Technical colleges, university labs and small workshops want a floor-standing six-axis robot arm with an air-driven gripper. It must be large enough to teach real machine loading, at a price that a teaching budget can bear. They order it from a catalogue, and their own technician installs and looks after it.

The arm works indoors, in dust, on floors that are wet-mopped. It must know its position after a long holiday without mains. A control fault must not drive the three large axes beyond their range, a power cut must not let the arm fall, and an air failure must not release the part.

It meets equipment that customers already have:
- eight M16 floor anchors at the corners and mid-sides of a 600 mm square
- a 220 V cabinet with six servo outputs and two size 10 B, 42-pole connectors
- air at 5 bar in 6 mm tube
- tools for an ISO 9409-1-40-4-M6 flange

The maker is a general machinery firm. It turns, mills, welds, cuts and bends sheet, moulds plastics, prints prototypes, hobs gears (it cannot grind their teeth), heat-treats, coats and assembles. Foundries, forges, extruders, electronics firms and stockists of drive parts supply it.

| Target | Value |
|---|---|
| Yearly volume | 400 |
| Load, tool included, centred 50 mm beyond the flange | 6 kg |
| Reach, base axis to flange | 1.4 m |
| Speed, axes 1 to 6 | 170, 160, 180, 330, 300, 400 °/s |
| Turn of the base axis | at least 300° |
| Repeatability | ±0.1 mm |
| Teaching part | 1.5 kg, 95 to 105 mm wide |
| Motor ratings, in all | at most 4 kW |
| Mass with floor mounting | at most 320 kg |
| Making cost without cabinet | about €7,000 |
| Safety standard | ISO 10218-1 |

---

**What 6 kg at 1.4 m asks of each joint**

J2 stands 150 mm ahead of J1 and 440 mm above the foot. The lower arm is 550 mm long. The forearm is 640 mm long and lies 170 mm above J3; the flange is 100 mm beyond the wrist centre. Stretched out, that is 150 + 550 + √(640² + 170²) + 100 = 1,462 mm.

The load then hangs 1.36 m from J2: 6 × 9.81 × 1.36 = 80 N m. Links estimated at 25, 17, 10 and 2 kg add about 270, so J2 holds about 350 N m.

| Axis | Must hold, N m | Drive rated / peak | Output screws hold |
|---|---|---|---|
| J1 | no weight | 249 / 746 | 3,370 |
| J2 | 350 | 412 / 1,029 | 2,160 |
| J3 | 100 | 231 / 612 | 1,110 |
| J4 | 15 | 60 / 216 | 410 |
| J5 | 10 | 16 / 34 | 99 |
| J6 | depends on offset | 5.4 / 18 | 71 |

At J6, 5.4 N m holds 6 kg up to 92 mm off the flange's axis. The screws work by friction; at J2, 8 × 45 kN × 0.15 × 0.040 m = 2,160 N m. The reducers' own output bearings carry the links.

**A narrow foot on a wide anchor square**

A cast foot that reached the 600 mm anchors would be mostly empty iron. The base has a 312 mm foot instead, on a 750 mm square steel plate. J2's peak torque puts 1,029 / (2 × 0.26) = 2.0 kN on each far foot bolt; a crash on its stop, 60 kN at 105 mm, about 12 kN. The plate is 30 mm thick and weighs 0.75² × 0.030 × 7,850 = 132 kg. At 40 mm the robot would weigh about 327 kg, over the limit.

**Turning 340° with the cables inside**

A motor on J1's axis would be simplest, but would push seven lines outside, where they would have to wind round the base. A hollow motor would keep the centre free, but it is a special, and the cost aim rules it out. So a stock 750 W motor stands 90 mm off centre and drives a hollow cycloidal reducer through a 24:96 gear pair, 130:1 in all. A steel tube with a 40 mm bore keeps the lines out of the grease.

The gears stay unground. Their play is 0.16 mm at a radius of 72 mm; behind a 32.54:1 reducer that is a quarter of an arc minute at the arm. After the reducer it would be 32.5 times as much.

**Shoulder and elbow: two motor sizes**

J2 and J3 have coaxial motors and solid 121:1 cycloidal reducers, since their cables can pass outside. A 750 W motor at J2 would give 2.39 × 121 × 0.8 = 231 N m, too little for 350. A balancing spring could make up the difference, but would have to follow 225° of travel. J2 therefore gets 1.5 kW. The same motor at J1 and J3 would bring the total to 5.1 kW; with 750 W there, it is 3.6.

**A wrist driven from the root of the forearm**

A J5 or J6 motor is 104 mm long. At the wrist it would get in the way of the work, and J6's leads would bend over J5. Both sit at the forearm's root, 405 and 462.5 mm behind J5, and drive by toothed belts. J6's drive goes on through the hollow J5 unit by a shaft, mitre gears and a 28:44 spur pair. The controller must correct J6 when J5 moves.

A fork would hold the hand from both sides, but needs a second beam and bearing. One beam on the left does it, closed by a dowelled, screwed cover so that both resist twist. J4 is a hollow strain-wave unit with a liner of 45 mm bore, through which the wrist's leads pass.

Speed limits the ratios. At 400 °/s, J6's motor turns at 66.7 × 50 × 44/28 = 5,240 rpm, the fastest of the six.

**Stopping a runaway arm**

J1 to J3 end on cast lugs, 1 to 2° past their ranges. Each lug strikes a polyurethane sleeve on a 25 mm tempered steel pin, pressed 36 mm into the other link. A full-speed crash is estimated at 60 kN, and the pin's elastic limit at 65 kN. A thread in the pin lets it be drawn and replaced. Every motor has a spring-applied brake.

**Lines that twist and bend**

In J1 the lines have at least 525 mm of free length: 170° / 0.525 m = 324° a metre, for torsion cable rated at 360. One 32 mm sleeve over J2 would want a bend radius of 3.5 × 32 = 112 mm. Three separate conduits of 18, 16 and 10 mm need 63 mm at most. The sleeve starts above J2 and arches over J3. There it bends to 100 mm, short of those 112: the arch must be widened, or a sleeve rated for 100 mm found.

**Iron below, aluminium above**

At 400 a year, dies for links this large would not pay, and weldments would need jigs and stress relief. Sand castings with cores fit both the volume and the cost aim. They ask for draft, mostly 1.1 to 1.5°, and for 2 to 3 mm of stock on the main machined faces.

Base, turret and lower arm are ductile iron. The same lower arm in aluminium would bend about 170/70 = 2.4 times as much. From the elbow outward, mass costs torque, so the castings are A356; elbow housing, forearm and wrist body are aged to T6. Lids and brackets are laser cut. Shafts are turned, and the spur gears turned and hobbed. Motors, reducers, mitre gears, belts, shaft seals, bearings and gripper are bought.

**Holding the teaching part**

The jaws travel 15 mm each, and the pads stand 86 to 116 mm apart. At 45 N a finger and an assumed friction of 0.8, dry nitrile pads hold 2 × 45 × 0.8 = 72 N. The part weighs 15 N; with oil, friction under 15 / 90 = 0.17 drops it even at rest, and the pads must then be shaped to carry it. A non-return valve keeps the air in if the supply fails. A tube torn beyond the solenoid valve still frees the part: the gripper's ports need piloted non-return valves, not yet in the model.

**Building it, and a technician's day**

The turret, with its J1 reducer, goes on the base first. The lower harness is fed down J1 and plugged to the rear panel. Shoulder drive, lower arm, benched elbow and finished forearm follow, then the J4 belt, elbow cover and gripper. On site the 150 kg robot hangs, arm upright, from three M12 eyebolts in the turret; the lift is to be tested. Reducers centre on pilots, and a diamond pin sets their angle.

The panel draws out 250 mm with its lines connected. Behind it, two cells keep the turn counts and can be changed one at a time. Notches at J1 to J5 and gauge holes at J6 restore zero. Water under the turret drains outside, and slots in the sole keep the wiring room dry.

**Check against the brief**

| Target | Verdict |
|---|---|
| 6 kg | to be tested; torque suffices on estimated masses, bearing moment ratings need confirming |
| Reach | met, 1,462 mm |
| Speeds | to be tested; motor speed limits need confirming |
| Base turn | met, 340°; the spare tool lead is short and its plug is clipped to the turret, as one that hung to the floor could trip someone |
| Repeatability | to be tested; at full reach J1's gear play is 0.1 mm and its reducer's arc minute 0.4 mm, so if approach from one side doesn't hide them, closer parts are needed |
| Teaching part | width met, 86 to 116 mm; grip to be tested, also with oily parts |
| Motor ratings | met, 3.6 kW |
| Mass | about 283 kg, estimated; to be weighed |
| Anchors, flange, connectors, air | met; the 6 mm locating pin is pressed into the gripper's adapter, as a pin in the flange would keep off tools that have no hole for it |
| Position without mains, dust, wet floor | to be tested |
| Stops, brakes, air failure, ISO 10218-1 | missed at J1's stop, whose web may yield before its pin, and if a gripper tube tears; the rest to be tested |
| Volume | suited to 400 a year; capacity to be tested |
| Cost | not costed, to be done before release; stock motors, sand castings and unground gears serve it |

These weak spots stay open:
- The stop pins have little margin, so the crash force must be worked out closely, and a full-speed J1 crash may yield a corner of the base's stop web. Past its elastic limit a round pin bends but holds to about 1.7 × 65 = 110 kN, and it can be replaced; the web must be made to bear more than that, so that the pins give way first. It has to be worked out how rib, web, drum and hollow box share 110 kN, which acts about 115 mm above the box's roof, and which shape bears it and still lets the lower arm swing over.
- With the gripper's tubes on, J6 is used within half a turn each way; the controller must be set to that.
- The J6 belt loads its motor shaft to an estimated 95% of what is allowed; the belt's pull must be calculated, and an outer bearing added if it is too much.
- The lower arm's wall thins to about 2.8 mm beside the shoulder lid, and must be thickened there.
- A flow valve passes the forearm by only about 4 mm, and must move closer to the gripper.
- The gripper has no guard. The catalogue and the manual therefore allow the arm to run only behind a fence. The gate's switch is wired to the cabinet's stop circuit and not to the valve's output: when opened, the gate stops the arm and leaves the gripper's valve as it stands. The fence adds to the cost; buyers have yet to be asked whether they will bear it.

The model that follows has neither the stronger web nor the gripper's piloted non-return valves, and the arm must not be released without them.

design.py (build123d, millimetres) builds the pieces and their assembly, and ends with product, the parts list, where each made piece names the folder of its shop programs. Its other words: bodies: what moves as one, the first standing still; joins: how the copies of a body hold; joints: a tree, each at 0 in the pose drawn; stops: copies that meet at the end of a range; couples: gears, screws, belts and cables; cables: drawn only; order: each copy with the way it comes from, and how far; show: about six seconds of the product at work; stands: false if it is held, hung or bolted down; mounted: what a wall, door or bench holds; yearly: how many are made in a year; spec: the ratings, loads, sizes and flows of such a product; drives: what moves each axis; tools: tool points with their payload. Part 1 of 6:

FILE: design.py
"""Six-axis industrial robot arm with a hollow forearm: 6 kg at 1.4 m, on its floor plate, with an air gripper."""

import math
from bisect import bisect
from collections import namedtuple
from functools import cache
from itertools import accumulate

from build123d import *


# ---------------------------------------------------------------- axes
PLATE_T = 30
J2_AHEAD, J2_HEIGHT = 150, 440
ARM_LENGTH = 550
J4_OFFSET = 170
FOREARM_LENGTH = 640
FLANGE_DROP = 100
FOREARM_DIP = 3

ROBOT = Pos(0, 0, PLATE_T)
ARM = ROBOT * Pos(0, -J2_AHEAD, J2_HEIGHT)
ELBOW = ARM * Pos(0, 0, ARM_LENGTH) * Rot(X=FOREARM_DIP)
FOREARM = ELBOW * Pos(0, 0, J4_OFFSET)
WRIST = FOREARM * Pos(0, -FOREARM_LENGTH, 0) * Rot(X=-FOREARM_DIP)

# ---------------------------------------------------------------- workshop standards
DRAFT = 1.5
IRON_STOCK, ALLOY_STOCK = 3, 2
LEAD = 0.5  # lead-in chamfer of seats and spigots
PILOT_PLAY, HUB_PLAY, SLIP_PLAY = 0.04, 0.02, 0.1  # taken off the spigot and the shaft
BEARING_PLAY, RING_PRESS = 0.02, 0.005  # outer rings slide into their seats; inner rings are pressed on, their bores lying under size (ISO 492)
UNIT_GAP = 0.1  # between the parts of a bought unit
DOWEL_FLOAT = 1  # a dowel's slot is as wide as the dowel, and leaves it this much room each way
PITCH = {3: 0.5, 4: 0.7, 5: 0.8, 6: 1, 8: 1.25, 10: 1.5, 12: 1.75, 16: 2}
CLEAR = {3: 3.4, 4: 4.5, 5: 5.5, 6: 6.6, 8: 9, 10: 11, 16: 18}
HEAD = {3: 5.5, 4: 7, 5: 8.5, 6: 10, 8: 13, 10: 16, 12: 18, 16: 24}  # ISO 4762
KEY = {3: 2.5, 4: 3, 5: 4, 6: 5, 8: 6, 10: 8, 12: 10, 16: 14}
SINK = {3: 6.5, 4: 8, 5: 10, 6: 11, 8: 15, 10: 18, 16: 34}
DRILL_POINT, CENTRE_DEPTH = 140, 2.5
RUN_OUT = 3  # pitches of drilled hole under a blind thread
UP = (Align.CENTER, Align.CENTER, Align.MIN)
DOWN = (Align.CENTER, Align.CENTER, Align.MAX)
WAYS = {"+X": (1, 0, 0), "-X": (-1, 0, 0), "+Y": (0, 1, 0), "-Y": (0, -1, 0), "+Z": (0, 0, 1), "-Z": (0, 0, -1)}

# Machined features. way: where the face looks; at: points on that face; above: metal that may stand over it.
Flat = namedtuple("Flat", "way at width height above")
Bore = namedtuple("Bore", "way at d depth cored fit above", defaults=(0, False, 0))
Pocket = namedtuple("Pocket", "way at corners depth above", defaults=(0,))
Holes = namedtuple("Holes", "way at d depth kind above", defaults=("through", 0))  # kind: through, blind, flat, reamed, countersunk
Threads = namedtuple("Threads", "way at m depth drilled pitch above", defaults=(0, 0, 0))  # drilled: the hole's depth, where it breaks through or has a short run-out
Groove = namedtuple("Groove", "way at bore")  # for a face O-ring of that bore
Keyseat = namedtuple("Keyseat", "way at corners depth above", defaults=(0,))
CORD, GROOVE_WIDE, GROOVE_DEEP = 1.5, 2.5, 1.15  # face O-rings
MARK_W = 6  # zero marks: the two notches of a joint line up with the arm upright, the forearm level and the flange down


def vector(way):
    return Vector(WAYS[way] if isinstance(way, str) else way)


def facing(way, at=(0, 0, 0)):
    """The plane at a point that looks along way; its x is the piece's X, or Y where it looks along X."""
    normal = vector(way)
    return Plane(at, x_dir=(0, 1, 0) if abs(normal.X) > 0.7 else (1, 0, 0), z_dir=normal)


def on(way, at):
    return facing(way, at).location


def polar(radius, angle):
    return radius * math.cos(math.radians(angle)), radius * math.sin(math.radians(angle))


def ring(way, at, circle, count, start=0):
    """The points of a bolt circle."""
    return [facing(way, at).from_local_coords(polar(circle / 2, start + 360 * k / count)) for k in range(count)]


def grid(way, at, width, height):
    """The four corners of a rectangle of holes."""
    return [facing(way, at).from_local_coords((i * width / 2, k * height / 2)) for i, k in ((1, 1), (-1, 1), (-1, -1), (1, -1))]


def moved(points, way, by):
    return [Vector(p) + vector(way) * by for p in points]


def oblong(width, height, radius, centre=(0, 0)):
    """The corner circles of a rounded rectangle."""
    return [(centre[0] + i * (width / 2 - radius), centre[1] + k * (height / 2 - radius), radius) for i, k in ((1, 1), (-1, 1), (-1, -1), (1, -1))]


def hull(corners):
    """The face inside a band stretched round circles (x, y, r), given anticlockwise."""
    normals = [math.degrees(math.atan2(b[1] - a[1], b[0] - a[0]) - math.acos((a[2] - b[2]) / math.dist(a[:2], b[:2]))) for a, b in zip(corners, corners[1:] + corners[:1])]
    rim = lambda corner, angle: Vector(*corner[:2]) + Vector(*polar(corner[2], angle))
    edges = []
    for k, corner in enumerate(corners):
        enter, leave = normals[k - 1], normals[k]
        edges.append(Edge.make_three_point_arc(rim(corner, enter), rim(corner, enter + (leave - enter) % 360 / 2), rim(corner, leave)))
        edges.append(Edge.make_line(rim(corner, leave), rim(corners[(k + 1) % len(corners)], leave)))
    return Face(Wire(edges))


def tapered(plane, corners, length, draft=DRAFT):
    """A boss on plane with that outline, which narrows by its draft."""
    less = abs(length) * math.tan(math.radians(draft))
    return Solid.make_loft([(plane * hull(corners)).outer_wire(), (plane.offset(length) * hull([(x, y, r - less) for x, y, r in corners])).outer_wire()], ruled=True)


def turned(profile, rounds=()):
    """A solid of revolution about Z through (radius, z); rounds: (index of a corner, its radius)."""
    with BuildPart(mode=Mode.PRIVATE) as part:
        with BuildSketch(Plane.XZ) as section:
            with BuildLine():
                Polyline(*profile, close=True)
            make_face()
            for index, radius in rounds:
                fillet(section.vertices().sort_by_distance((*profile[index], 0))[0], radius)
        revolve(axis=Axis.Z)
    return part.part


def round_boss(way, at, d, length, draft=DRAFT, edge=0):
    """A round boss that stands on at and narrows by its draft."""
    top = d / 2 - length * math.tan(math.radians(draft))
    return on(way, at) * turned([(0, 0), (d / 2, 0), (top, length), (0, length)], [(2, edge)] if edge else [])


def lean(way, at, pull, draft=DRAFT):
    """Gives an end its draft: it leans in on both sides of the parting through at."""
    for side in (1, -1):
        split(bisect_by=Plane(at, z_dir=vector(way) + vector(pull) * side * math.tan(math.radians(draft))), keep=Keep.BOTTOM)


def blend(builder, radius, *places):
    """Fillets the run of edges at each place."""
    for place in places:
        fillet(min(builder.edges(), key=lambda edge: (edge @ 0.5 - Vector(place)).length), radius)


def point_of(d):
    return d / 2 / math.tan(math.radians(DRILL_POINT / 2))


def take_off(way, points, cutter):
    with Locations(*[on(way, p) for p in points]):
        add(cutter, mode=Mode.SUBTRACT)


def face_off(flat):
    take_off(flat.way, [flat.at], Solid.make_box(flat.width, flat.height, flat.above + 1, Plane((-flat.width / 2, -flat.height / 2, 0))))


def bore(seat):
    r, lead = seat.d / 2, LEAD * seat.fit
    mouth = [(r, -lead), (r + lead, 0)] if lead else []
    take_off(seat.way, [seat.at], turned([(0, -seat.depth), (r, -seat.depth), *mouth, (r + lead, seat.above + 0.01), (0, seat.above + 0.01)]))


def pocket(room):
    take_off(room.way, [room.at], Solid.extrude(Pos(0, 0, -room.depth) * hull(room.corners), (0, 0, room.depth + room.above + 0.01)))


def drill(holes):
    r, top = holes.d / 2, holes.above + 0.01
    floor = {"blind": [(0, -holes.depth - point_of(holes.d)), (r, -holes.depth)], "through": [(0, -holes.depth - 1), (r, -holes.depth - 1)]}.get(holes.kind, [(0, -holes.depth), (r, -holes.depth)])
    if holes.kind == "reamed":
        floor = [(0, -holes.depth - 1 - point_of(holes.d - 0.2)), (r - 0.1, -holes.depth - 1), (r - 0.1, -holes.depth), (r, -holes.depth)]
    if holes.kind == "countersunk":
        floor = [(0, -r), (r, 0)]
    take_off(holes.way, holes.at, turned([*floor, (r, top), (0, top)]))


def tap_drill(threads):
    """Diameter and depth of the hole for a thread."""
    pitch = threads.pitch or PITCH[threads.m]
    return round((threads.m - pitch) * 10 + 0.1) / 10, threads.drilled or threads.depth + RUN_OUT * pitch


def tap(threads):
    (core, deep), r, top = tap_drill(threads), threads.m / 2, threads.above + 0.01
    floor = [(0, -deep - point_of(core)), (core / 2, -deep), (core / 2, -threads.depth), (r, -threads.depth)] if deep > threads.depth else [(0, -deep - 1), (r, -deep - 1)]
    take_off(threads.way, threads.at, turned([*floor, (r, top), (0, top)]))


def o_ring_groove(groove):
    inner, outer = ((groove.bore + CORD + i * GROOVE_WIDE) / 2 for i in (-1, 1))
    take_off(groove.way, [groove.at], turned([(inner, -GROOVE_DEEP), (outer, -GROOVE_DEEP), (outer, 0.01), (inner, 0.01)]))


def zero_mark(way, at, towards, inner, outer, depth):
    """A notch in a joint's rim, from radius inner outward."""
    along = facing(way).to_local_coords(vector(towards)).normalized()
    return Pocket(way, at, [(along.X * r, along.Y * r, MARK_W / 2) for r in (inner + MARK_W / 2, outer)], depth)


def hole_and_slot(way, pins, d, depth):
    """The seats of two dowels: a reamed hole, and a slot that points at it."""
    along = facing(way).to_local_coords(Vector(pins[0]) - Vector(pins[1])).normalized() * DOWEL_FLOAT
    return Holes(way, pins[:1], d, depth, "reamed"), Keyseat(way, pins[1], [(i * along.X, i * along.Y, d / 2) for i in (1, -1)], depth)


# ---------------------------------------------------------------- sculpted bodies
def section(x, y0, y1, z0, z1, n, mid, slope, side):
    """The outline across X at x: y0 to y1 wide at height mid, z0 to z1 high. n: 2 an ellipse, 6 nearly square. Both halves lean in from mid by slope."""
    y, half, edges = (y0 + y1) / 2, (y1 - y0) / 2, []
    for high, power in zip((z1 - mid, z0 - mid), n):
        lean = min(slope * abs(high), 0.6 * half)
        turns = [k * math.pi / 400 for k in range(401)]
        rise = [abs(math.sin(t)) ** (2 / power) if 0 < k < 400 else 0 for k, t in enumerate(turns)]
        fine = [Vector(x, y + (half - lean * r) * math.copysign(abs(math.cos(t)) ** (2 / power), math.cos(t)), mid + high * r) for t, r in zip(turns, rise)]
        run = [0, *accumulate((b - a).length for a, b in zip(fine, fine[1:]))]
        spots = [(bisect(run, s := run[-1] * k / 12) - 1, s) for k in range(1, 12)]
        points = [fine[0], *(fine[i] + (fine[i + 1] - fine[i]) * ((s - run[i]) / (run[i + 1] - run[i])) for i, s in spots), fine[-1]]
        ways = [Vector(0, -lean, way * high).normalized() * (run[-1] / 12) for way in (1, -1)]
        edges.append(Edge.make_spline(points, ways, parameters=list(range(13)), scale=False))
    return Wire([edges[side < 0], Edge.make_line((x, y0, mid), (x, y1, mid))] if side else edges)


def rounded(row, depth, how):
    """Rows that close an end over depth: a "dome", a barrel about "y" or "z", or "flat" with an edge of that radius."""
    x, y0, y1, z0, z1, n, mid = row
    y, out = (y0 + y1) / 2, []
    for f in (0.12, 0.2, 0.3, 0.4, 0.5, 0.6, 0.7, 0.8, 0.87, 0.93, 0.97, 0.99, 1):
        fy, fz = {"dome": (f, f), "y": (1, f), "z": (f, 1 - (1 - f) ** 4 * 1.3), "flat": (1, 1)}[how]
        edge = abs(depth) * (1 - f) * (how == "flat")
        out.append((x + depth * (1 - math.sqrt(1 - f * f)), y + (y0 - y) * fy + edge, y + (y1 - y) * fy - edge, mid + (z0 - mid) * fz + edge, mid + (z1 - mid) * fz - edge, n, mid))
    return out


def even(rows):
    """Rows at even steps, on curves that pass through the given ones and never overshoot them."""
    flat = [(*r[:5], *(r[5] if isinstance(r[5], tuple) else (r[5], r[5])), r[6]) for r in rows]
    steps = [math.hypot(b[0] - a[0], max(abs(v - u) for u, v in zip(a[1:5], b[1:5]))) for a, b in zip(flat, flat[1:])]
    rates = [[(v - u) / h for u, v in zip(a, b)] for a, b, h in zip(flat, flat[1:], steps)]
    slopes = [rates[0], *([2 * p * q / (p + q) if p * q > 0 else 0 for p, q in zip(a, b)] for a, b in zip(rates, rates[1:])), rates[-1]]
    out, count = [], min(max(round(sum(steps) / 12), 20), 56)
    for i in range(count):
        s, k = i * sum(steps) / (count - 1), 0
        while k < len(steps) - 1 and s > steps[k]:
            s, k = s - steps[k], k + 1
        t, h = s / steps[k], steps[k]
        r = [(1 + 2 * t) * (1 - t) ** 2 * a + t * (1 - t) ** 2 * h * p + t * t * (3 - 2 * t) * b + t * t * (t - 1) * h * q for a, b, p, q in zip(flat[k], flat[k + 1], slopes[k], slopes[k + 1])]
        out.append((*r[:5], (r[5], r[6]), r[7]))
    return out


def laid(rows, wall, start, end):
    if wall:
        near = lambda k: (rows[max(k - 1, 0)], rows[min(k + 1, len(rows) - 1)])
        slope = lambda k, i: (near(k)[1][i] - near(k)[0][i]) / (near(k)[1][0] - near(k)[0][0])
        rows = [(r[0], *(r[i] + wall * math.hypot(1, slope(k, i)) * (1 if i % 2 else -1) for i in range(1, 5)), *r[5:]) for k, r in enumerate(rows)]
    for way, how in ((1, start), (-1, end)):
        first, rest = (rows[0], rows[1:]) if way > 0 else (rows[-1], rows[-2::-1])
        first = (first[0] + way * (wall if how else -bool(wall)), *first[1:])
        rows = ((rounded(first, way * max(how[0] - wall, 1), how[1]) if how else [first]) + rest)[::way]
    return even(rows)


def body(rows, mid, at, wall=0, start=None, end=None, side=0, draft=DRAFT):
    """A smooth solid along the X of plane at, through rows (x, y0, y1, z0, z1, n), widest at z = mid. With wall: the room inside it. side: only the half above or below mid."""
    rows = [(*r[:6], r[6] - side * bool(wall)) for r in laid([(*r, mid) for r in rows], wall, start, end)]
    near = [(rows[max(k - 1, 0)], rows[min(k + 1, len(rows) - 1)]) for k in range(len(rows))]
    steep = [min(math.hypot(1, max(abs(b[1] - a[1]), abs(b[2] - a[2])) / (b[0] - a[0])), 4) for a, b in near]
    return Solid.make_loft([at * section(*r, math.tan(math.radians(draft)) * s, side) for r, s in zip(rows, steep)])


UPRIGHT = Plane((0, 0, 0), x_dir=(0, 0, 1), z_dir=(0, 1, 0))  # rows: z, x from and to, y from and to
LENGTHWISE = Plane((0, 0, 0), x_dir=(0, 1, 0), z_dir=(1, 0, 0))  # rows: y, z from and to, x from and to
BARREL = Plane((0, 0, 0), x_dir=(0, 1, 0), z_dir=(0, 0, 1))  # rows: y, -x from and to, z from and to

# ---------------------------------------------------------------- bought drives
# AC servo motors with brake and absolute encoder; the flanges are the standard 130, 80, 60 and 40 frames.
Servo = namedtuple("Servo", "frame flange spigot spigot_h circle screw shaft shaft_l key stator brake cap cap_l socket watts torque grams")
Key = namedtuple("Key", "width length proud")  # DIN 6885 A
SERVO_130 = Servo(130, 12, 110, 5, 145, 8, 22, 55, Key(6, 32, 2.5), 72, 72, 84, 10, 23, 1500, 4.78, 9500)
SERVO_80 = Servo(80, 8, 70, 3, 90, 6, 19, 35, Key(6, 20, 2.5), 72, 36, 66, 24, 17, 750, 2.39, 3600)
SERVO_60 = Servo(60, 7, 50, 3, 70, 5, 14, 30, Key(5, 18, 2), 78, 30, 50, 20, 12, 400, 1.27, 1850)
SERVO_40 = Servo(40, 5, 30, 2.5, 46, 4, 8, 25, Key(3, 16, 1.2), 56, 30, 34, 18, 12, 100, 0.32, 700)
SHAFT_COLLAR = 5  # the shaft's shoulder stands this far out of the flange
SHAFT_KEY, KEYWAY_ROOM = Key(2, 8, 0.8), 0.3  # on the wrist's 8 mm shafts
MOTOR_RING = 4  # the O-ring under a motor's flange is this much wider than the spigot

# Cycloidal reducers with two angular-contact main bearings; heights run from the seat toward the output.
Cycloid = namedtuple("Cycloid", "d flange circle count screw spigot spigot_l body body_l out out_l out_circle out_screw hub")
CYCLOID_J1 = Cycloid(222, 20, 208, 8, 8, 182, 18, 182, 42, 150, 48, 125, 10, 76)
CYCLOID_J2 = Cycloid(159, 16, 147, 16, 6, 130, 12, 136, 42, 118, 48, 80, 10, 34)
CYCLOID_J3 = Cycloid(133, 14, 123, 12, 5, 106, 10, 110, 34, 94, 40, 66, 8, 30)
CARRIER_SCREWS, CARRIER_DOWEL = 8, 8
CYCLOID_RATIO, J1_CYCLOID_RATIO = 121, 32.54
J1_BORE, J1_INPUT_RISE, J1_INPUT_CIRCLE = 48, 34, 66
Bearing = namedtuple("Bearing", "bore d width")
BEARING_6810, BEARING_688, BEARING_686 = Bearing(50, 65, 7), Bearing(8, 16, 5), Bearing(6, 13, 5)

# Hollow strain-wave units with a crossed-roller output bearing; heights run from the flange's seat.
Wave = namedtuple("Wave", "d flange circle count screw body depth out out_l out_circle out_count out_screw bore hub hub_end hub_circle ratio")
WAVE_J4 = Wave(132, 12, 120, 12, 5, 108, 4, 100, 44, 86, 8, 5, 52, 66, 68, 59, 50)  # the input comes out through the output
WAVE_J5 = Wave(84, 6, 74, 12, 3, 64, 16, 54, 16, 44, 8, 4, 21, 34, -22, 27.5, 50)
WAVE_J6 = Wave(74, 6, 64, 8, 3, 54, 15, 45, 10, 34, 8, 3, 14, 27, -21, 20.5, 50)
HUB_SCREWS = 6

# HTD 5M belts, 9 wide
BELT_PITCH, BELT_W, BELT_BACK, BELT_LAND = 5, 9, 1.17, 0.57
BELT_TOOTH = [(0.58, 1.94), (1.3, 1.3), (1.55, 0)]
GROOVE_W, GROOVE_DEPTH = 3.2, 2.2
PULLEY_FACE, PULLEY_FLANGE, PULLEY_HUB = 10.6, 1.2, 7
Drive = namedtuple("Drive", "motor_teeth teeth belt_teeth")
BELT_J4, BELT_J5, BELT_J6 = Drive(30, 48, 68), Drive(20, 32, 188), Drive(20, 20, 205)


def pitch_radius(teeth):
    return teeth * BELT_PITCH / math.tau


def centres(drive):
    """The distance between the pulleys at which the belt is taut."""
    r1, r2, c = pitch_radius(drive.motor_teeth), pitch_radius(drive.teeth), drive.belt_teeth * BELT_PITCH / 2
    for _ in range(12):
        lean = math.asin((r2 - r1) / c)
        c = (drive.belt_teeth * BELT_PITCH - math.pi * (r1 + r2) - 2 * lean * (r2 - r1)) / (2 * math.cos(lean))
    return c


Gear = namedtuple("Gear", "module teeth width")
J1_PINION, J1_WHEEL = Gear(1.5, 24, 20), Gear(1.5, 96, 14)
J6_PINION, J6_WHEEL = Gear(1, 28, 9), Gear(1, 44, 8)
MITRE = Gear(1, 20, 4.5)
MITRE_BACK, MITRE_HUB = 20, 16  # from the apex to the back of the hub
BACKLASH = 0.08  # the flanks stay as hobbed and hardened, for want of a gear grinder; at J1 the play is a quarter of the reducer's own arc minute

# Hard stops of J1 to J3, 1 to 2 degrees past their ranges: a cast lug strikes a polyurethane buffer on a tempered pin that is pressed into the other link.
# The pin stays elastic to 65 kN and folds at 110 kN; a crash of J1 or J2 at full speed and load brings about 60
STOP_D, STOP_SEAT, STOP_PRESS, STOP_LIP, STOP_LIP_T = 25, 36, 0.04, 28, 3
BUFFER_D, BUFFER_L, STOP_RADIUS = 40, 28, 105
SLEEVE_D, SLEEVE_PINCH = 32, 0.4
CLAMP_W, CLAMP_L, CLAMP_H, CLAMP_SPAN = 20, 60, 22, 46
PLUG_M, PLUG_L = 10, 8  # DIN 906 M10 x 1
G_EIGHTH, G_PITCH = 9.728, 0.907


# ---------------------------------------------------------------- base (origin on the floor plate, on J1)
FOOT_W, FOOT_T, FOOT_R, FOOT_HOLES = 312, 20, 22, 260
DRUM_D, DRUM_H, DRUM_WALL, DRUM_DRAFT = 309, 280, 10, 1.1
DECK_UNDER, DECK_TOP, J1_OUT_Z = 186, 202, 202
DECK_PAD_D, DECK_PILOT = 170, 3
TUBE_D, TUBE_BORE, TUBE_FLANGE_D, TUBE_FLANGE_T, TUBE_CIRCLE, TUBE_TOP = 45, 40, 76, 5, 62, 326
BOX_W, BOX_BACK, BOX_H = 216, 226, 176  # connector box
WINDOW_W, WINDOW_H, WINDOW_Z = 166, 112, 90
PANEL_W, PANEL_H, PANEL_T, PANEL_EDGE = 200, 146, 6, 8
J1_STOP = (-23, -204)
RIB_W, RIB_TOP, RIB_BACK, WEB_W, WEB_T, WEB_TOP = 27, 302, BOX_BACK - 2, 90, 16, 272  # the stop rib behind the drum, and the web that backs it both ways
RIB_CREST, RIB_BEVEL = 204, 25  # outside this radius the rib falls away at 45 degrees, so that the lower arm swings over it with J2 fully forward
GASKET_T, GASKET_FITTED = 1.5, 1.2
J1_MARK = (*polar(1, 135), 0)
GREASE_WAY, GREASE_RING = polar(50, 45), 11  # J1's old grease leaves through the carrier and the deck
BRACKET_AT, BRACKET_SCREWS, BRACKET_PAD = (50, 62, DECK_UNDER - 3), (14, 28), (32, 38)  # the harness bracket hangs from a pad under the deck

BASE_SOLE = Flat("-Z", (0, 40, 0), FOOT_W + 10, FOOT_W + 90, IRON_STOCK)
WEEPS = [Pocket("-Z", (i * 148, 0, 0), [(-14, 0, 5), (14, 0, 5)], 3) for i in (1, -1)]  # nothing stands in the wiring room
BASE_RIM = Bore("+Z", (0, 0, DRUM_H + IRON_STOCK), DRUM_D, IRON_STOCK, DRUM_D - 44)
BASE_BACK = Flat("+Y", (0, BOX_BACK, BOX_H / 2), BOX_W + 10, BOX_H + 14, IRON_STOCK + 5)  # formed by the core
BASE_MARK = zero_mark("+Z", (0, 0, DRUM_H), J1_MARK, 144, 154, 6)
DRAINS = [Holes((*polar(1, bearing), 0), [(*polar(150, bearing), DECK_TOP + 2.5)], 8.5, 20, above=1) for bearing in (30, 150)]  # what gets under the turret runs off outside
DECK_PLUGS = Threads("+Z", ring("+Z", (0, 0, DECK_TOP - 2), 224, 4, 45), PLUG_M, DECK_TOP - 2 - DECK_UNDER, DECK_TOP - 2 - DECK_UNDER, 1, 1)  # the holes that hold the casting on the mill
FOOT_SEATS = Holes("+Z", grid("+Z", (0, 0, FOOT_T), FOOT_HOLES, FOOT_HOLES), SINK[16], 2, "flat", 2)
FOOT_BOLTS = Holes("-Z", grid("-Z", (0, 0, 0), FOOT_HOLES, FOOT_HOLES), CLEAR[16], FOOT_T + 3)
FOOT_PINS = ring("-Z", (0, 0, 0), 344, 2, 33)
FOOT_DOWEL, FOOT_SLOT = hole_and_slot("-Z", FOOT_PINS, 10, 10)
DECK_FACE = Bore("+Z", (0, 0, DECK_TOP + DECK_PILOT + IRON_STOCK), DECK_PAD_D + 8, IRON_STOCK)
DECK_SEAT = Bore("+Z", (0, 0, J1_OUT_Z + DECK_PILOT), CYCLOID_J1.out, DECK_PILOT, 0, True)
TUBE_SEAT = Bore("+Z", (0, 0, J1_OUT_Z), TUBE_FLANGE_D, TUBE_FLANGE_T, 0, True)
DECK_WAY = Bore("+Z", (0, 0, J1_OUT_Z - TUBE_FLANGE_T), TUBE_BORE, J1_OUT_Z - TUBE_FLANGE_T - DECK_UNDER + 1)
DECK_BOLTS = Holes("+Z", ring("+Z", (0, 0, J1_OUT_Z), CYCLOID_J1.out_circle, CARRIER_SCREWS, 22.5), CLEAR[10], J1_OUT_Z - DECK_UNDER)
DECK_HEADS = Holes("-Z", moved(DECK_BOLTS.at, "-Z", DECK_BOLTS.depth), SINK[10], 2, "flat", 1)
DECK_DOWEL = Holes("+Z", ring("+Z", (0, 0, J1_OUT_Z), CYCLOID_J1.out_circle, 1), CARRIER_DOWEL, 10, "reamed")
TUBE_THREADS = Threads("+Z", ring("+Z", (0, 0, J1_OUT_Z - TUBE_FLANGE_T), TUBE_CIRCLE, 3), 5, 11, 11)
GREASE_RING_SEAT = Holes("+Z", [(*GREASE_WAY, J1_OUT_Z)], GREASE_RING + 2 * CORD + 0.5, GROOVE_DEEP, "flat")
GREASE_OUTLET_SEAT = Holes("-Z", [(*GREASE_WAY, DECK_UNDER)], 18, 1, "flat", 1)
GREASE_OUTLET = Threads("-Z", moved(GREASE_OUTLET_SEAT.at, "+Z", 1), G_EIGHTH, J1_OUT_Z - DECK_UNDER - 1, J1_OUT_Z - DECK_UNDER - 1, G_PITCH)
BRACKET_FACE = Pocket("-Z", Vector(BRACKET_AT) + (0, sum(BRACKET_SCREWS) / 2, -IRON_STOCK), oblong(BRACKET_PAD[0] + 4, BRACKET_PAD[1] + 4, 9), IRON_STOCK)
BRACKET_THREADS = Threads("-Z", [Vector(BRACKET_AT) + (0, y, 0) for y in BRACKET_SCREWS], 5, 8)
PANEL_THREADS = Threads("+Y", [(i * (PANEL_W / 2 - PANEL_EDGE), BOX_BACK, WINDOW_Z + k * (PANEL_H / 2 - PANEL_EDGE)) for k in (1, -1) for i in (-k, 0, k)], 5, 10)


def drum_radius(z):
    return DRUM_D / 2 - (z - FOOT_T) * math.tan(math.radians(DRUM_DRAFT))


@cache
def base_skin():
    """The base as cast, before its cored room."""
    foot, top, inner, pad = FOOT_T, DRUM_H + IRON_STOCK, drum_radius(DRUM_H) - DRUM_WALL, DECK_TOP + DECK_PILOT + IRON_STOCK
    sole = Plane.XY.offset(-IRON_STOCK)
    with BuildPart() as base:
        add(tapered(sole, oblong(FOOT_W + 1, FOOT_W + 1, FOOT_R), foot + IRON_STOCK))
        fillet(base.edges().group_by(Axis.Z)[-1], 1.5)
        add(turned([(0, 0), (drum_radius(0) - 1, 0), (drum_radius(top) - 1, top), (inner, top), (inner - 3, DECK_TOP - 2), (DECK_PAD_D / 2 + 2, DECK_TOP - 2), (DECK_PAD_D / 2, pad), (0, pad)], [(4, 6), (5, 3)]))
        with BuildPart() as box:
            add(tapered(sole, oblong(BOX_W, 2 * (BOX_BACK + IRON_STOCK + 4 - 140), 12, (0, 140)), BOX_H + IRON_STOCK, 1.2))
            fillet(box.edges().group_by(Axis.Z)[-1], 6)
            add(tapered(Plane.XY.offset(BOX_H - 8), oblong(RIB_W, RIB_BACK - 143, 6, (-J1_STOP[0], (RIB_BACK + 141) / 2)), RIB_TOP - BOX_H + 8, 1.1))
            add(turned([(RIB_CREST - 1, RIB_TOP + 1), (RIB_CREST + RIB_BEVEL, RIB_TOP - RIB_BEVEL), (RIB_CREST + RIB_BEVEL, RIB_TOP + 1)]), mode=Mode.SUBTRACT)
            add(tapered(Plane.XY.offset(BOX_H - 8), oblong(WEB_W, WEB_T, 5, (-J1_STOP[0], RIB_BACK - WEB_T / 2)), WEB_TOP - BOX_H + 8, 1.1))
            add(turned([(0, DRUM_H - 2), (DISC_D / 2 + 8, DRUM_H - 2), (DISC_D / 2 + 9, RIB_TOP + 1), (0, RIB_TOP + 1)], [(1, 3)]), mode=Mode.SUBTRACT)
            Cylinder(inner + 4, 2 * top, mode=Mode.SUBTRACT)
        blend(base, 6, (-106, 109, 95), (106, 109, 95))
    return base.part


@cache
def base_room():
    """The room under the deck, and the window of the connector box."""
    low = -IRON_STOCK - 1
    with BuildPart() as room:
        add(turned([(0, low), (drum_radius(low) - DRUM_WALL - 1, low), (drum_radius(DECK_UNDER) - DRUM_WALL - 1, DECK_UNDER), (0, DECK_UNDER)], [(2, 8)]))
        extrude(facing("+Y", (0, 60, WINDOW_Z)) * hull(oblong(WINDOW_W, WINDOW_H, 10)), BOX_BACK - 45)
        extrude(facing("+Y", (0, 60, BOX_H / 2 + 2)) * hull(oblong(BOX_W - 28, BOX_H - 30, 10)), BOX_BACK - 76)
        extrude(facing("+Z", BRACKET_FACE.at) * hull(oblong(*BRACKET_PAD, 7)), DECK_TOP - BRACKET_AT[2], dir=(0, 0, 1), mode=Mode.SUBTRACT)
    return room.part


def make_base():
    with BuildPart() as base:
        add(base_skin())
        add(base_room(), mode=Mode.SUBTRACT)
        face_off(BASE_SOLE)
        face_off(BASE_BACK)
        for seat in (BASE_RIM, DECK_FACE, DECK_SEAT, TUBE_SEAT, DECK_WAY):
            bore(seat)
        for room in (*WEEPS, FOOT_SLOT, BASE_MARK, BRACKET_FACE):
            pocket(room)
        for holes in (*DRAINS, FOOT_SEATS, FOOT_BOLTS, FOOT_DOWEL, DECK_BOLTS, DECK_HEADS, DECK_DOWEL, GREASE_RING_SEAT, GREASE_OUTLET_SEAT):
            drill(holes)
        for threads in (DECK_PLUGS, TUBE_THREADS, GREASE_OUTLET, BRACKET_THREADS, PANEL_THREADS):
            tap(threads)
    return base.part


# ---------------------------------------------------------------- turret (same origin as the base)
DISC_D, DISC_UNDER, DISC_RIM, DISC_CROWN = 298, 283, 312, 322
J1_SEAT_Z = J1_OUT_Z + CYCLOID_J1.out_l
SKIRT_D, CHAMBER_D, CHAMBER_TOP, ROOF_BOSS_D, ROOF_BOSS_H = 236, 172, 301, 14, 4
TOWER_LEFT, TOWER_RIGHT, TOWER_R, TOWER_UNDER, TOWER_BACK = -50, 4, 89, 305, -38
J2_MOTOR_X, J2_SEAT_X = 6, -28
J1_CENTRES = J1_PINION.module * (J1_PINION.teeth + J1_WHEEL.teeth) / 2
J1_MOTOR_BEARING = 50
J1_MOTOR = (*polar(J1_CENTRES, J1_MOTOR_BEARING), DISC_RIM)
J2_STOPS = [Vector(TOWER_LEFT, -J2_AHEAD, J2_HEIGHT) + Vector(0, *polar(STOP_RADIUS, 90 + angle)) for angle in (170, -115)]  # degrees forward of upright
J2_MARK = (0, 1, 1)
LIFT_M, LIFT_TOP = 12, J2_HEIGHT + TOWER_R + 9
TURRET_CLAMP, TURRET_CLAMP_TURN = (-72, 90, 311), 120
CLAMP_PILLAR_L = 30  # the clamp stands on two pillars, which keep the conduits above the rim and the stop rib of the base
J1_BEARING_Z, J1_SEAL_D, J1_SEAL_W = 296, 62, 8  # the centre gear's upper bearing, and the seal on the cable tube
GUIDE_FOOT, GUIDE_COLLAR, GUIDE_SEAT_D, GUIDE_BOSS_D, GUIDE_BOSS_TOP = J1_BEARING_Z + BEARING_6810.width + J1_SEAL_W + 0.5, 1.5, 53, 64, 338


def on_j2(x):
    return x, -J2_AHEAD, J2_HEIGHT


TURRET_SOLE = Bore("-Z", (0, 0, J1_SEAT_Z - IRON_STOCK), SKIRT_D + 6, IRON_STOCK, CHAMBER_D - 4)
J1_CASE_SEAT = Bore("-Z", (0, 0, J1_SEAT_Z), CYCLOID_J1.spigot, CYCLOID_J1.spigot_l + 2, CHAMBER_D - 4, True)
J1_CASE_THREADS = Threads("-Z", ring("-Z", (0, 0, J1_SEAT_Z), CYCLOID_J1.circle, CYCLOID_J1.count, 22.5), 8, 18)
J1_BEARING_FACE = Bore("-Z", (0, 0, J1_BEARING_Z - 1.5), 86, 2)
J1_BEARING_SEAT = Bore("-Z", (0, 0, J1_BEARING_Z + 0.5), BEARING_6810.d + BEARING_PLAY, BEARING_6810.width - 0.2, 0, True)
J1_SEAL_SEAT = Bore("-Z", (0, 0, J1_BEARING_Z + BEARING_6810.width + 0.3), J1_SEAL_D, J1_SEAL_W + GUIDE_COLLAR + 0.2, 0, True)
GUIDE_SEAT = Bore("-Z", (0, 0, GUIDE_FOOT + GUIDE_COLLAR), GUIDE_SEAT_D, GUIDE_BOSS_TOP + 3 - GUIDE_FOOT - GUIDE_COLLAR, 0, True)
J1_STOP_FACE = Bore("-Z", (*J1_STOP, TOWER_UNDER), BUFFER_D + 2, 3)
J1_STOP_SEAT = Bore("-Z", (*J1_STOP, TOWER_UNDER + J1_STOP_FACE.depth), STOP_D, STOP_SEAT, 0, True)
TURRET_MARKS = [zero_mark("-Z", (0, 0, DISC_UNDER), J1_MARK, 144, 154, 6), zero_mark("-X", on_j2(TOWER_LEFT), J2_MARK, 74, 92, 3)]
LIFT_SEATS = [Holes("+Z", [(-7, -J2_AHEAD, LIFT_TOP)], 40, 1, "flat"), Holes("+Z", ring("+Z", (0, 0, 319), 248, 2), 32, 6, "flat", 1)]  # for three eyebolts: with the arm upright, the centre of gravity lies between them
LIFT_THREADS = [Threads("+Z", moved(seat.at, "-Z", seat.depth), LIFT_M, 21) for seat in LIFT_SEATS]
J1_MOTOR_FACE = Pocket("+Z", (*J1_MOTOR[:2], DISC_CROWN), oblong(SERVO_80.frame + 6, SERVO_80.frame + 6, 9), DISC_CROWN - DISC_RIM, 1)
J1_MOTOR_SEAT = Bore("+Z", J1_MOTOR, SERVO_80.spigot, SERVO_80.spigot_h + 1, 0, True)
J1_MOTOR_GROOVE = Groove("+Z", J1_MOTOR, SERVO_80.spigot + MOTOR_RING)
J1_PINION_WAY = Bore("+Z", (*J1_MOTOR[:2], DISC_RIM - J1_MOTOR_SEAT.depth), 44, 39)
J1_MOTOR_THREADS = Threads("+Z", ring("+Z", J1_MOTOR, SERVO_80.circle, 4, 45), 6, 9.6, 11.2)
TURRET_CLAMP_FACE = Pocket("+Z", (*TURRET_CLAMP[:2], DISC_CROWN), [(*tuple(Vector(x, y).rotate(Axis.Z, TURRET_CLAMP_TURN))[:2], r) for x, y, r in oblong(CLAMP_L + 6, CLAMP_W + 6, 7)], DISC_CROWN - TURRET_CLAMP[2], 1)
TURRET_CLAMP_THREADS = Threads("+Z", ring("+Z", TURRET_CLAMP, CLAMP_SPAN, 2, TURRET_CLAMP_TURN), 5, 8)
PLUG_CLIP_FACE = Pocket("+Z", (-123, -45, DISC_CROWN), oblong(78, 36, 7), DISC_CROWN - DISC_RIM, 1)  # seat of the spare lead's clip; it runs off the rim, so that it drains
PLUG_CLIP_THREAD = Threads("+Z", [(-110, -45, DISC_RIM)], 5, 10)
J1_PLUGS = Threads("+Z", [(-20, 68, 316), (72, -16, 316)], PLUG_M, PLUG_L + 2, 316 - CHAMBER_TOP, 1, 4)  # grease in, and vent
J2_CASE_WAY = Bore("-X", on_j2(TOWER_LEFT), CYCLOID_J2.d + 2, J2_SEAT_X - TOWER_LEFT, 98, False, 1)
J2_CASE_SEAT = Bore("-X", on_j2(J2_SEAT_X), CYCLOID_J2.spigot, CYCLOID_J2.spigot_l + 2, 98, True)
J2_CASE_THREADS = Threads("-X", ring("-X", on_j2(J2_SEAT_X), CYCLOID_J2.circle, CYCLOID_J2.count, 180 / CYCLOID_J2.count), 6, 11)
J2_STOP_FACES = [Bore("-X", at, BUFFER_D + 2, 1, 0, False, 1) for at in J2_STOPS]
J2_STOP_SEATS = [Bore("-X", at, STOP_D, STOP_SEAT, 0, True) for at in moved(J2_STOPS, "+X", 1)]
J2_MOTOR_FACE = Bore("+X", on_j2(J2_MOTOR_X + IRON_STOCK), 2 * TOWER_R, IRON_STOCK, 98)
J2_MOTOR_SEAT = Bore("+X", on_j2(J2_MOTOR_X), SERVO_130.spigot, J2_MOTOR_X - J2_SEAT_X - J2_CASE_SEAT.depth + 1, 98, True)
J2_MOTOR_GROOVE = Groove("+X", on_j2(J2_MOTOR_X), SERVO_130.spigot + MOTOR_RING)
J2_MOTOR_THREADS = Threads("+X", ring("+X", on_j2(J2_MOTOR_X), SERVO_130.circle, 4, 45), 8, 16)
J2_PLUG = Threads("-Y", [(-8, -J2_AHEAD - TOWER_R + 1, J2_HEIGHT)], PLUG_M, PLUG_L + 2, TOWER_R - SERVO_130.spigot / 2, 1, 2)


@cache
def turret_skin():
    """The turret as cast, parted at x = 0, before its cored rooms."""
    sole, corner = J1_SEAT_Z - IRON_STOCK, 18
    outline = [(-J2_AHEAD, J2_HEIGHT, TOWER_R), (-J2_AHEAD - TOWER_R + corner, TOWER_UNDER + corner, corner), (TOWER_BACK - corner, TOWER_UNDER + corner, corner), (J2_STOPS[1].Y, J2_STOPS[1].Z, STOP_D)]
    with BuildPart() as turret:
        add(tapered(Plane.YZ, outline, TOWER_LEFT))
        add(tapered(Plane.YZ, outline, TOWER_RIGHT))
        fillet(turret.edges().group_by(Axis.X)[0], 4)
        fillet(turret.edges().group_by(Axis.X)[-1], 2)
        add(round_boss("+X", on_j2(1), 2 * TOWER_R - 7, J2_MOTOR_X + IRON_STOCK - 1, 3))
        for reach in (-19, TOWER_RIGHT - 0.5):  # the lifting pad on top
            add(tapered(Plane.YZ, oblong(34, 30, 6, (-J2_AHEAD, LIFT_TOP - 15)), reach))
        add(turned([(0, DISC_RIM), (GUIDE_BOSS_D / 2, DISC_RIM), (GUIDE_BOSS_D / 2, GUIDE_BOSS_TOP), (0, GUIDE_BOSS_TOP + 2)], [(2, 2)]))
        with BuildPart():  # the disc falls away on both sides of the parting
            add(turned([(0, sole), (SKIRT_D / 2, sole), (SKIRT_D / 2, DISC_UNDER), (DISC_D / 2, DISC_UNDER), (DISC_D / 2, DISC_RIM + 3), (0, DISC_CROWN + 8)], [(2, 4), (4, 8)]))
            for side in (1, -1):
                add(Pos(side * 40, 0, 0) * Rot(Z=90 - 90 * side) * turned([(0, DISC_CROWN + 3), (200, DISC_RIM - 0.5), (200, DISC_CROWN + 20), (0, DISC_CROWN + 20)]), mode=Mode.SUBTRACT)
        with BuildSketch(Plane.YZ.offset(1)):  # gusset under the shoulder motor
            with Locations((-92, 332)):
                RectangleRounded(84, 52, 10)
        with BuildSketch(Plane.YZ.offset(72)):
            with Locations((-84, 311)):
                RectangleRounded(56, 8, 3)
        loft()
        blend(turret, 6, (4, -92, 356))
    return turret.part


@cache
def turret_chamber():
    """The grease chamber over the J1 reducer. Bosses under its roof hold the centre gear's bearing, and keep the motor's inner thread blind."""
    with BuildPart() as chamber:
        add(turned([(0, J1_SEAT_Z - IRON_STOCK - 1), (CHAMBER_D / 2, J1_SEAT_Z - IRON_STOCK - 1), (CHAMBER_D / 2, CHAMBER_TOP), (0, CHAMBER_TOP)], [(2, 4)]))
        inner = min(J1_MOTOR_THREADS.at, key=lambda p: p.length)
        add(round_boss("-Z", (inner.X, inner.Y, CHAMBER_TOP), ROOF_BOSS_D, ROOF_BOSS_H, 5, 2), mode=Mode.SUBTRACT)
        add(round_boss("-Z", (0, 0, CHAMBER_TOP), J1_BEARING_FACE.d - 3, CHAMBER_TOP - J1_BEARING_FACE.at[2], 5), mode=Mode.SUBTRACT)
    return chamber.part


@cache
def tower_way():
    """The cored way through the tower, on J2."""
    steps = [(CYCLOID_J2.d / 2 - 4, TOWER_LEFT - 1), (CYCLOID_J2.d / 2 - 5, J2_SEAT_X - IRON_STOCK), (52, J2_SEAT_X - IRON_STOCK), (50, 0), (51, J2_MOTOR_X + IRON_STOCK + 1)]
    return on("+X", on_j2(0)) * turned([(0, steps[0][1]), *steps, (0, steps[-1][1])], [(2, 3), (3, 3)])


def make_turret():
    with BuildPart() as turret:
        add(turret_skin())
        add([turret_chamber(), tower_way()], mode=Mode.SUBTRACT)
        pocket(J1_MOTOR_FACE)
        pocket(TURRET_CLAMP_FACE)
        pocket(PLUG_CLIP_FACE)
        for seat in (TURRET_SOLE, J1_CASE_SEAT, J1_BEARING_FACE, J1_BEARING_SEAT, J1_SEAL_SEAT, GUIDE_SEAT, J1_MOTOR_SEAT, J1_PINION_WAY, J2_CASE_WAY, J2_CASE_SEAT, J2_MOTOR_FACE, J2_MOTOR_SEAT):
            bore(seat)
        for seat in (J1_STOP_FACE, J1_STOP_SEAT, *J2_STOP_FACES, *J2_STOP_SEATS):
            bore(seat)
        for groove in (J1_MOTOR_GROOVE, J2_MOTOR_GROOVE):
            o_ring_groove(groove)
        for mark in TURRET_MARKS:
            pocket(mark)
        for holes in LIFT_SEATS:
            drill(holes)
        for threads in (J1_CASE_THREADS, J1_MOTOR_THREADS, TURRET_CLAMP_THREADS, PLUG_CLIP_THREAD, J1_PLUGS, J2_CASE_THREADS, J2_MOTOR_THREADS, J2_PLUG, *LIFT_THREADS):
            tap(threads)
    return turret.part


# ---------------------------------------------------------------- lower arm (origin on J2, in the robot's centre plane)
ARM_ROWS = [(-74, -142, -104, -12, 12, 5), (-69, -146, -102, -29, 29, 5), (-57, -150, -100, -49, 49, 5), (-34, -158, -97, -67, 67, 5), (0, -169, -93, -75, 75, 5), (60, -188, -88, -74, 74, 5),
            (125, -200, -91, -68, 68, 4), (190, -202, -109, -63, 63, 3.5), (260, -202, -125, -59, 59, 3.5), (340, -201, -133, -57, 57, 3.5), (430, -201, -133, -58, 58, 3.5), (495, -197, -132, -63, 63, 4.5),
            (550, -185, -131, -67, 67, 5), (582, -178, -131, -59, 59, 5), (602, -174, -131, -42, 42, 5), (613, -171, -131, -23, 23, 5), (616, -169, -132, -11, 11, 5)]
ARM_WALL = 7
J2_HUB_D, J2_HUB_X, J2_HUB_L = 157, -55, 57
J3_HUB_D, J3_HUB_X = 140, -124
J2_OUT_X, J2_WEB, J2_WELL_D = J2_SEAT_X - CYCLOID_J2.out_l, 18, 104
J3_SEAT_X = -100
J3_OUT_X, J3_WEB, J3_WELL_D = J3_SEAT_X - CYCLOID_J3.out_l, 14, 88
LUG_X, LUG_Z, LUG_W = -54, (70, 124), 58

# The lower clamp stands forward and leans back, which lifts the conduits' loops at the back end of J2's range; the upper one stands forward, which widens the sleeve's bend at the end of J3's
CLAMP_X, ARM_CLAMPS = -207, [(-25, 155, 15), (-15, 390, 0)]  # y, z and lean
J3_STOP, J3_PAD_W = (J3_HUB_X, 0, ARM_LENGTH - STOP_RADIUS), 48
ARM_EARTH = (-198, 20, 432)
Lid = namedtuple("Lid", "way at d circle")
LID_T = 2
J2_LID = Lid((-polar(1, 18)[0], 0, -polar(1, 18)[1]), (-163, 0, 0), 128, 119)
J3_LID = Lid((-polar(1, 12)[0], 0, polar(1, 12)[1]), (-180, 0, ARM_LENGTH), 110, 101)

J2_HUB_FACE = Bore("+X", (J2_HUB_X + IRON_STOCK, 0, 0), J2_HUB_D + 2, IRON_STOCK, CYCLOID_J2.body - 8)
J2_SKIRT = Bore("+X", (J2_HUB_X, 0, 0), CYCLOID_J2.body + 4, J2_HUB_X - J2_OUT_X - 4)
J2_OUT_SEAT = Bore("+X", (J2_OUT_X + 4, 0, 0), CYCLOID_J2.out, 4, 0, True)
J2_OUT_BOLTS = Holes("+X", ring("+X", (J2_OUT_X, 0, 0), CYCLOID_J2.out_circle, CARRIER_SCREWS, 22.5), CLEAR[10], J2_WEB + 1)
J2_OUT_HEADS = Holes("-X", moved(J2_OUT_BOLTS.at, "-X", J2_WEB + 1), SINK[10], 1, "flat", 1)
J2_OUT_DOWEL = Holes("+X", ring("+X", (J2_OUT_X, 0, 0), CYCLOID_J2.out_circle, 1), CARRIER_DOWEL, 10, "reamed")
J3_HUB_FACE = Bore("+X", (J3_HUB_X + IRON_STOCK, 0, ARM_LENGTH), J3_HUB_D + 4, IRON_STOCK, CYCLOID_J3.body - 8)
J3_SKIRT = Bore("+X", (J3_HUB_X, 0, ARM_LENGTH), CYCLOID_J3.body + 4, J3_HUB_X - J3_OUT_X - 4)
J3_OUT_SEAT = Bore("+X", (J3_OUT_X + 4, 0, ARM_LENGTH), CYCLOID_J3.out, 4, 0, True)
J3_OUT_BOLTS = Holes("+X", ring("+X", (J3_OUT_X, 0, ARM_LENGTH), CYCLOID_J3.out_circle, CARRIER_SCREWS, 22.5), CLEAR[8], J3_WEB + 1)
J3_OUT_HEADS = Holes("-X", moved(J3_OUT_BOLTS.at, "-X", J3_WEB + 1), SINK[8], 1, "flat", 1)
J3_OUT_DOWEL = Holes("+X", ring("+X", (J3_OUT_X, 0, ARM_LENGTH), CYCLOID_J3.out_circle, 1), CARRIER_DOWEL, 10, "reamed")
ARM_PLUGS = [Threads("-X", [(J2_OUT_X - J2_WEB - 1, 0, 0)], PLUG_M, J2_WEB + 1, J2_WEB + 1, 1, 1), Threads("-X", [(J3_OUT_X - J3_WEB - 1, 0, ARM_LENGTH)], PLUG_M, J3_WEB + 1, J3_WEB + 1, 1, 1)]
J3_STOP_FACE = Pocket("+X", (J3_HUB_X + IRON_STOCK, 0, J3_STOP[2] + 10), oblong(J3_PAD_W + 14, 86, 10), IRON_STOCK)
J3_STOP_SEAT = Bore("+X", J3_STOP, STOP_D, STOP_SEAT, 0, True)
ARM_MARKS = [zero_mark("+X", (J2_HUB_X, 0, 0), J2_MARK, 74, 82, 6), zero_mark("+X", (J3_HUB_X, 0, ARM_LENGTH), "+Y", 65, 74, 5)]
ARM_EARTH_FACE = Pocket("-X", Vector(ARM_EARTH) + (-4, 0, 6), oblong(14, 32, 5), 4)
ARM_EARTH_THREAD = Threads("-X", [ARM_EARTH], 5, 8, 8)
ARM_CLAMP_FACES = [Flat("-X", (CLAMP_X, y, z), CLAMP_L + 14, CLAMP_W + 12 + polar(CLAMP_L, angle)[1], IRON_STOCK) for y, z, angle in ARM_CLAMPS]
ARM_CLAMP_THREADS = Threads("-X", [p for y, z, angle in ARM_CLAMPS for p in ring("-X", (CLAMP_X, y, z), CLAMP_SPAN, 2, angle)], 5, 8)
LID_FACES = [Flat(lid.way, lid.at, 170, 250, 9) for lid in (J2_LID, J3_LID)]
LID_THREADS = [Threads(lid.way, ring(lid.way, lid.at, lid.circle, 4, 45), 4, 8) for lid in (J2_LID, J3_LID)]


@cache
def arm_skin():
    """The lower arm as cast, parted at y = 0, before its cored rooms."""
    with BuildPart() as arm:
        add(body(ARM_ROWS, 0, UPRIGHT))
        add(round_boss("-X", (J2_HUB_X + IRON_STOCK, 0, 0), J2_HUB_D, J2_HUB_L + IRON_STOCK, 0, 3))
        add(round_boss("-X", (J3_HUB_X + IRON_STOCK, 0, ARM_LENGTH), J3_HUB_D, 26, 0, 4))
        for way in (1, -1):
            add(tapered(UPRIGHT, oblong(LUG_Z[1] - LUG_Z[0], 50, 8, (sum(LUG_Z) / 2, LUG_X - 25)), way * LUG_W / 2, 3))  # J2 stop lug
            add(tapered(UPRIGHT, oblong(76, 30, 6, (J3_STOP[2] + 14, J3_HUB_X + IRON_STOCK - 15)), way * J3_PAD_W / 2))  # pad of the J3 stop
            for y, z, angle in ARM_CLAMPS:  # pads of the sleeve clamps
                add(tapered(UPRIGHT, oblong(CLAMP_W + 6 + polar(CLAMP_L, angle)[1], 32, 5, (z, CLAMP_X - IRON_STOCK + 16)), y + way * (CLAMP_L / 2 + 2)))
        blend(arm, 6, (-90, -LUG_W / 2, 100), (-90, LUG_W / 2, 100))
    return arm.part


def well(x, z, d, depth):
    return on("-X", (x, 0, z)) * turned([(0, 0), (d / 2, 0), (d / 2, depth), (0, depth)], [(1, 3)])


@cache
def arm_room():
    """The hollow of the arm, with the two wells that hold the carrier screws."""
    with BuildPart() as room:
        add(body(ARM_ROWS[4:13], 0, UPRIGHT, ARM_WALL))
        for z, d, x in ((0, J2_HUB_D, J2_OUT_X - J2_WEB - 8), (ARM_LENGTH, J3_HUB_D - 8, J3_OUT_X - J3_WEB - 3)):  # the hubs stay solid
            add(round_boss("+X", (x, 0, z), d + 4, 60, 0), mode=Mode.SUBTRACT)
        for lid in (J2_LID, J3_LID):  # land for the lid's screws
            add(round_boss(lid.way, Vector(lid.at) - vector(lid.way) * 13, lid.d + 26, 50, 0), mode=Mode.SUBTRACT)
        add(round_boss("-X", J3_STOP, J3_PAD_W - 4, STOP_SEAT + 6, 0, 4), mode=Mode.SUBTRACT)
        add(round_boss("+X", Vector(ARM_EARTH) - (4, 0, 0), 18, 11, 0, 3), mode=Mode.SUBTRACT)
        add([well(J2_OUT_X - J2_WEB - 1, 0, J2_WELL_D, 110), well(J3_OUT_X - J3_WEB - 1, ARM_LENGTH, J3_WELL_D, 55)])
    return room.part


@cache
def arm_recesses():
    """The cored recesses in which the reducers' outputs sit."""
    return [on("+X", (x + 4 + IRON_STOCK, 0, z)) * turned([(0, 0), (d / 2 - 2, 0), (d / 2 - 2, 20), (0, 20)], [(1, 3)]) for x, z, d in ((J2_OUT_X, 0, CYCLOID_J2.body), (J3_OUT_X, ARM_LENGTH, CYCLOID_J3.body))]


def make_lower_arm():
    with BuildPart() as arm:
        add(arm_skin())
        add(arm_room(), mode=Mode.SUBTRACT)
        add(arm_recesses(), mode=Mode.SUBTRACT)
        for flat in LID_FACES + ARM_CLAMP_FACES:
            face_off(flat)
        for room in (J3_STOP_FACE, ARM_EARTH_FACE):
            pocket(room)
        for seat in (J2_HUB_FACE, J2_SKIRT, J2_OUT_SEAT, J3_HUB_FACE, J3_SKIRT, J3_OUT_SEAT, J3_STOP_SEAT):
            bore(seat)
        for mark in ARM_MARKS:
            pocket(mark)
        for holes in (J2_OUT_BOLTS, J2_OUT_HEADS, J2_OUT_DOWEL, J3_OUT_BOLTS, J3_OUT_HEADS, J3_OUT_DOWEL):
            drill(holes)
        for threads in (*ARM_PLUGS, ARM_EARTH_THREAD, ARM_CLAMP_THREADS, *LID_THREADS):
            tap(threads)
    return arm.part


# ---------------------------------------------------------------- elbow housing and its cover (origin on J3)
ELBOW_HUB_D, ELBOW_LEFT, J3_MOTOR_X = 160, -121, -72
RING_Y = -130  # where the forearm begins
J4_OUT_Y, BULKHEAD_T = RING_Y + WAVE_J4.out_l, 12
ELBOW_ROWS = [(RING_Y, -72, 72, 98, 242, (2, 2)), (-112, -72.5, 72.5, 88, 242.5, (2, 2.3)), (-84, -73, 73, 62, 243, (2, 3.6)), (-50, -74, 74, 58, 244, (2, 4)), (ALLOY_STOCK, -75, 75, 56, 245, (2, 4))]
NECK_ROWS = [(-10, -117, -80, -70, 10, 4), (8, -118, -79, -84, 10, 4), (36, -118, -78, -106, 10, 4), (66, -118, -58, -112, 10, 4), (104, -114, -44, -108, 10, 3.5), (150, -98, -44, -96, 10, 3), (204, -84, -44, -84, 10, 2.5)]
ELBOW_WALL = 6
J4_MOTOR_Z = J4_OFFSET - centres(BELT_J4)
J4_PAD_Y, J4_PAD_RISE, J4_PAD_SPAN, J4_PLATE_T = -44, 8, (84, 18), 5
CAP_ROWS = [(-ALLOY_STOCK, -75, 75, 56, 245, (2, 4)), (55, -74, 74, 57, 244, (2, 4)), (110, -73, 73, 58, 243, (2, 4))]
CAP_END, CAP_WALL, CAP_BACK_T, CAP_GRIP, CAP_TOP_GRIP = CAP_ROWS[-1][0] - ALLOY_STOCK, 5, 8, 40, 10
SHELF_Y, SHELF_Z, SHELF_T = 15, J4_OFFSET + 40, 6  # the cover's top steps down to a shelf for the harness socket
CAP_SCREWS = [(0, 0, 234), *((x * i, 0, z) for i in (1, -1) for x, z in ((65, 142), (46, 74))[::i])]
CAP_BOSS_D, CAP_BOSSES = 27, [(x * 1.08, z + (z - 145) * 0.04) for x, _, z in CAP_SCREWS]  # each boss sinks into the wall beside its screw
J3_LUG_X, J3_LUG_W, J3_LUG_BACK, J3_LUG_FRONT = -103.5, 31, 34, 8  # the faces that meet the J3 buffer: y of the one, z of the other
ELBOW_SOCKET, ELBOW_FLANGE, ELBOW_FLANGE_T, ELBOW_HOLES, ELBOW_SHELL = (-40, 78, SHELF_Z), 36.5, 2.5, 29.4, 30  # round connector, shell size 20
ELBOW_CLAMP, ELBOW_CLAMP_TURN = (-80, -8, 217), -40  # on top of the neck, where the lower arm never passes
CLAMP_PAD = {-40: [(215, -108, 5), (215, -56, 5), (146, -82, 10), (200, -97, 16)], 23: [(215, -107, 5), (215, -89, 5), (200, -98, 14)]}  # its reach along Y on each side of the parting, and its corners there: z, x, radius
CLAMP_BACKING, CLAMP_BACKING_D = (-55, 211), 28
GLAND_D, GLAND_L, CAP_GLAND_AT, LEAD_CLIP_AT = 25, 7, (-49, CAP_END, 174), (-47, CAP_END, 104)
VALVE_AT, VALVE_SPAN, VALVE_DROP = (28, CAP_END, 107), 16, 9

ELBOW_RIM = Pocket("+Y", (0, ALLOY_STOCK, 0), [(76, -56, 10), (-50, -56, 10), (-72, -125, 10), (-72, -240, 10), (76, -240, 10)], ALLOY_STOCK, 1)
ELBOW_CHEEK = Flat("-X", (ELBOW_LEFT, 0, 0), ELBOW_HUB_D + 6, ELBOW_HUB_D + 6, ALLOY_STOCK)
J3_CASE_WAY = Bore("-X", (ELBOW_LEFT, 0, 0), CYCLOID_J3.d + 2, J3_SEAT_X - ELBOW_LEFT, 62)
J3_CASE_SEAT = Bore("-X", (J3_SEAT_X, 0, 0), CYCLOID_J3.spigot, CYCLOID_J3.spigot_l + 2, 62, True)
J3_CASE_THREADS = Threads("-X", ring("-X", (J3_SEAT_X, 0, 0), CYCLOID_J3.circle, CYCLOID_J3.count, 180 / CYCLOID_J3.count), 5, 13)
J3_MOTOR_WEB = J3_MOTOR_X - J3_SEAT_X - J3_CASE_SEAT.depth
J3_MOTOR_SEAT = Bore("+X", (J3_MOTOR_X, 0, 0), SERVO_80.spigot, J3_MOTOR_WEB + 1, 62, True)
J3_MOTOR_GROOVE = Groove("+X", (J3_MOTOR_X, 0, 0), SERVO_80.spigot + MOTOR_RING)
J3_MOTOR_THREADS = Threads("+X", ring("+X", (J3_MOTOR_X, 0, 0), SERVO_80.circle, 4, 45), 6, 10, 12)  # blind: the grease lies behind them
J3_MOTOR_FACE = Pocket("+X", (J3_MOTOR_X + ALLOY_STOCK, 0, 0), oblong(SERVO_80.frame + 4, SERVO_80.frame + 4, 9), ALLOY_STOCK, 1)
ELBOW_NOSE = Flat("-Y", (0, RING_Y + ALLOY_STOCK, J4_OFFSET), 160, 160, ALLOY_STOCK)
J4_SKIRT = Bore("-Y", (0, RING_Y + ALLOY_STOCK, J4_OFFSET), WAVE_J4.d + 2, 20, 112)
J4_OUT_FACE = Bore("-Y", (0, J4_OUT_Y - 7, J4_OFFSET), WAVE_J4.body + 4, 4, 62)
J4_OUT_SEAT = Bore("-Y", (0, J4_OUT_Y - 3, J4_OFFSET), WAVE_J4.out, 3, 62, True)
J4_HUB_WAY = Bore("-Y", (0, J4_OUT_Y, J4_OFFSET), WAVE_J4.hub + 4, BULKHEAD_T + 2, 62)
J4_OUT_BOLTS = Holes("-Y", ring("-Y", (0, J4_OUT_Y, J4_OFFSET), WAVE_J4.out_circle, WAVE_J4.out_count, 22.5), CLEAR[5], BULKHEAD_T)
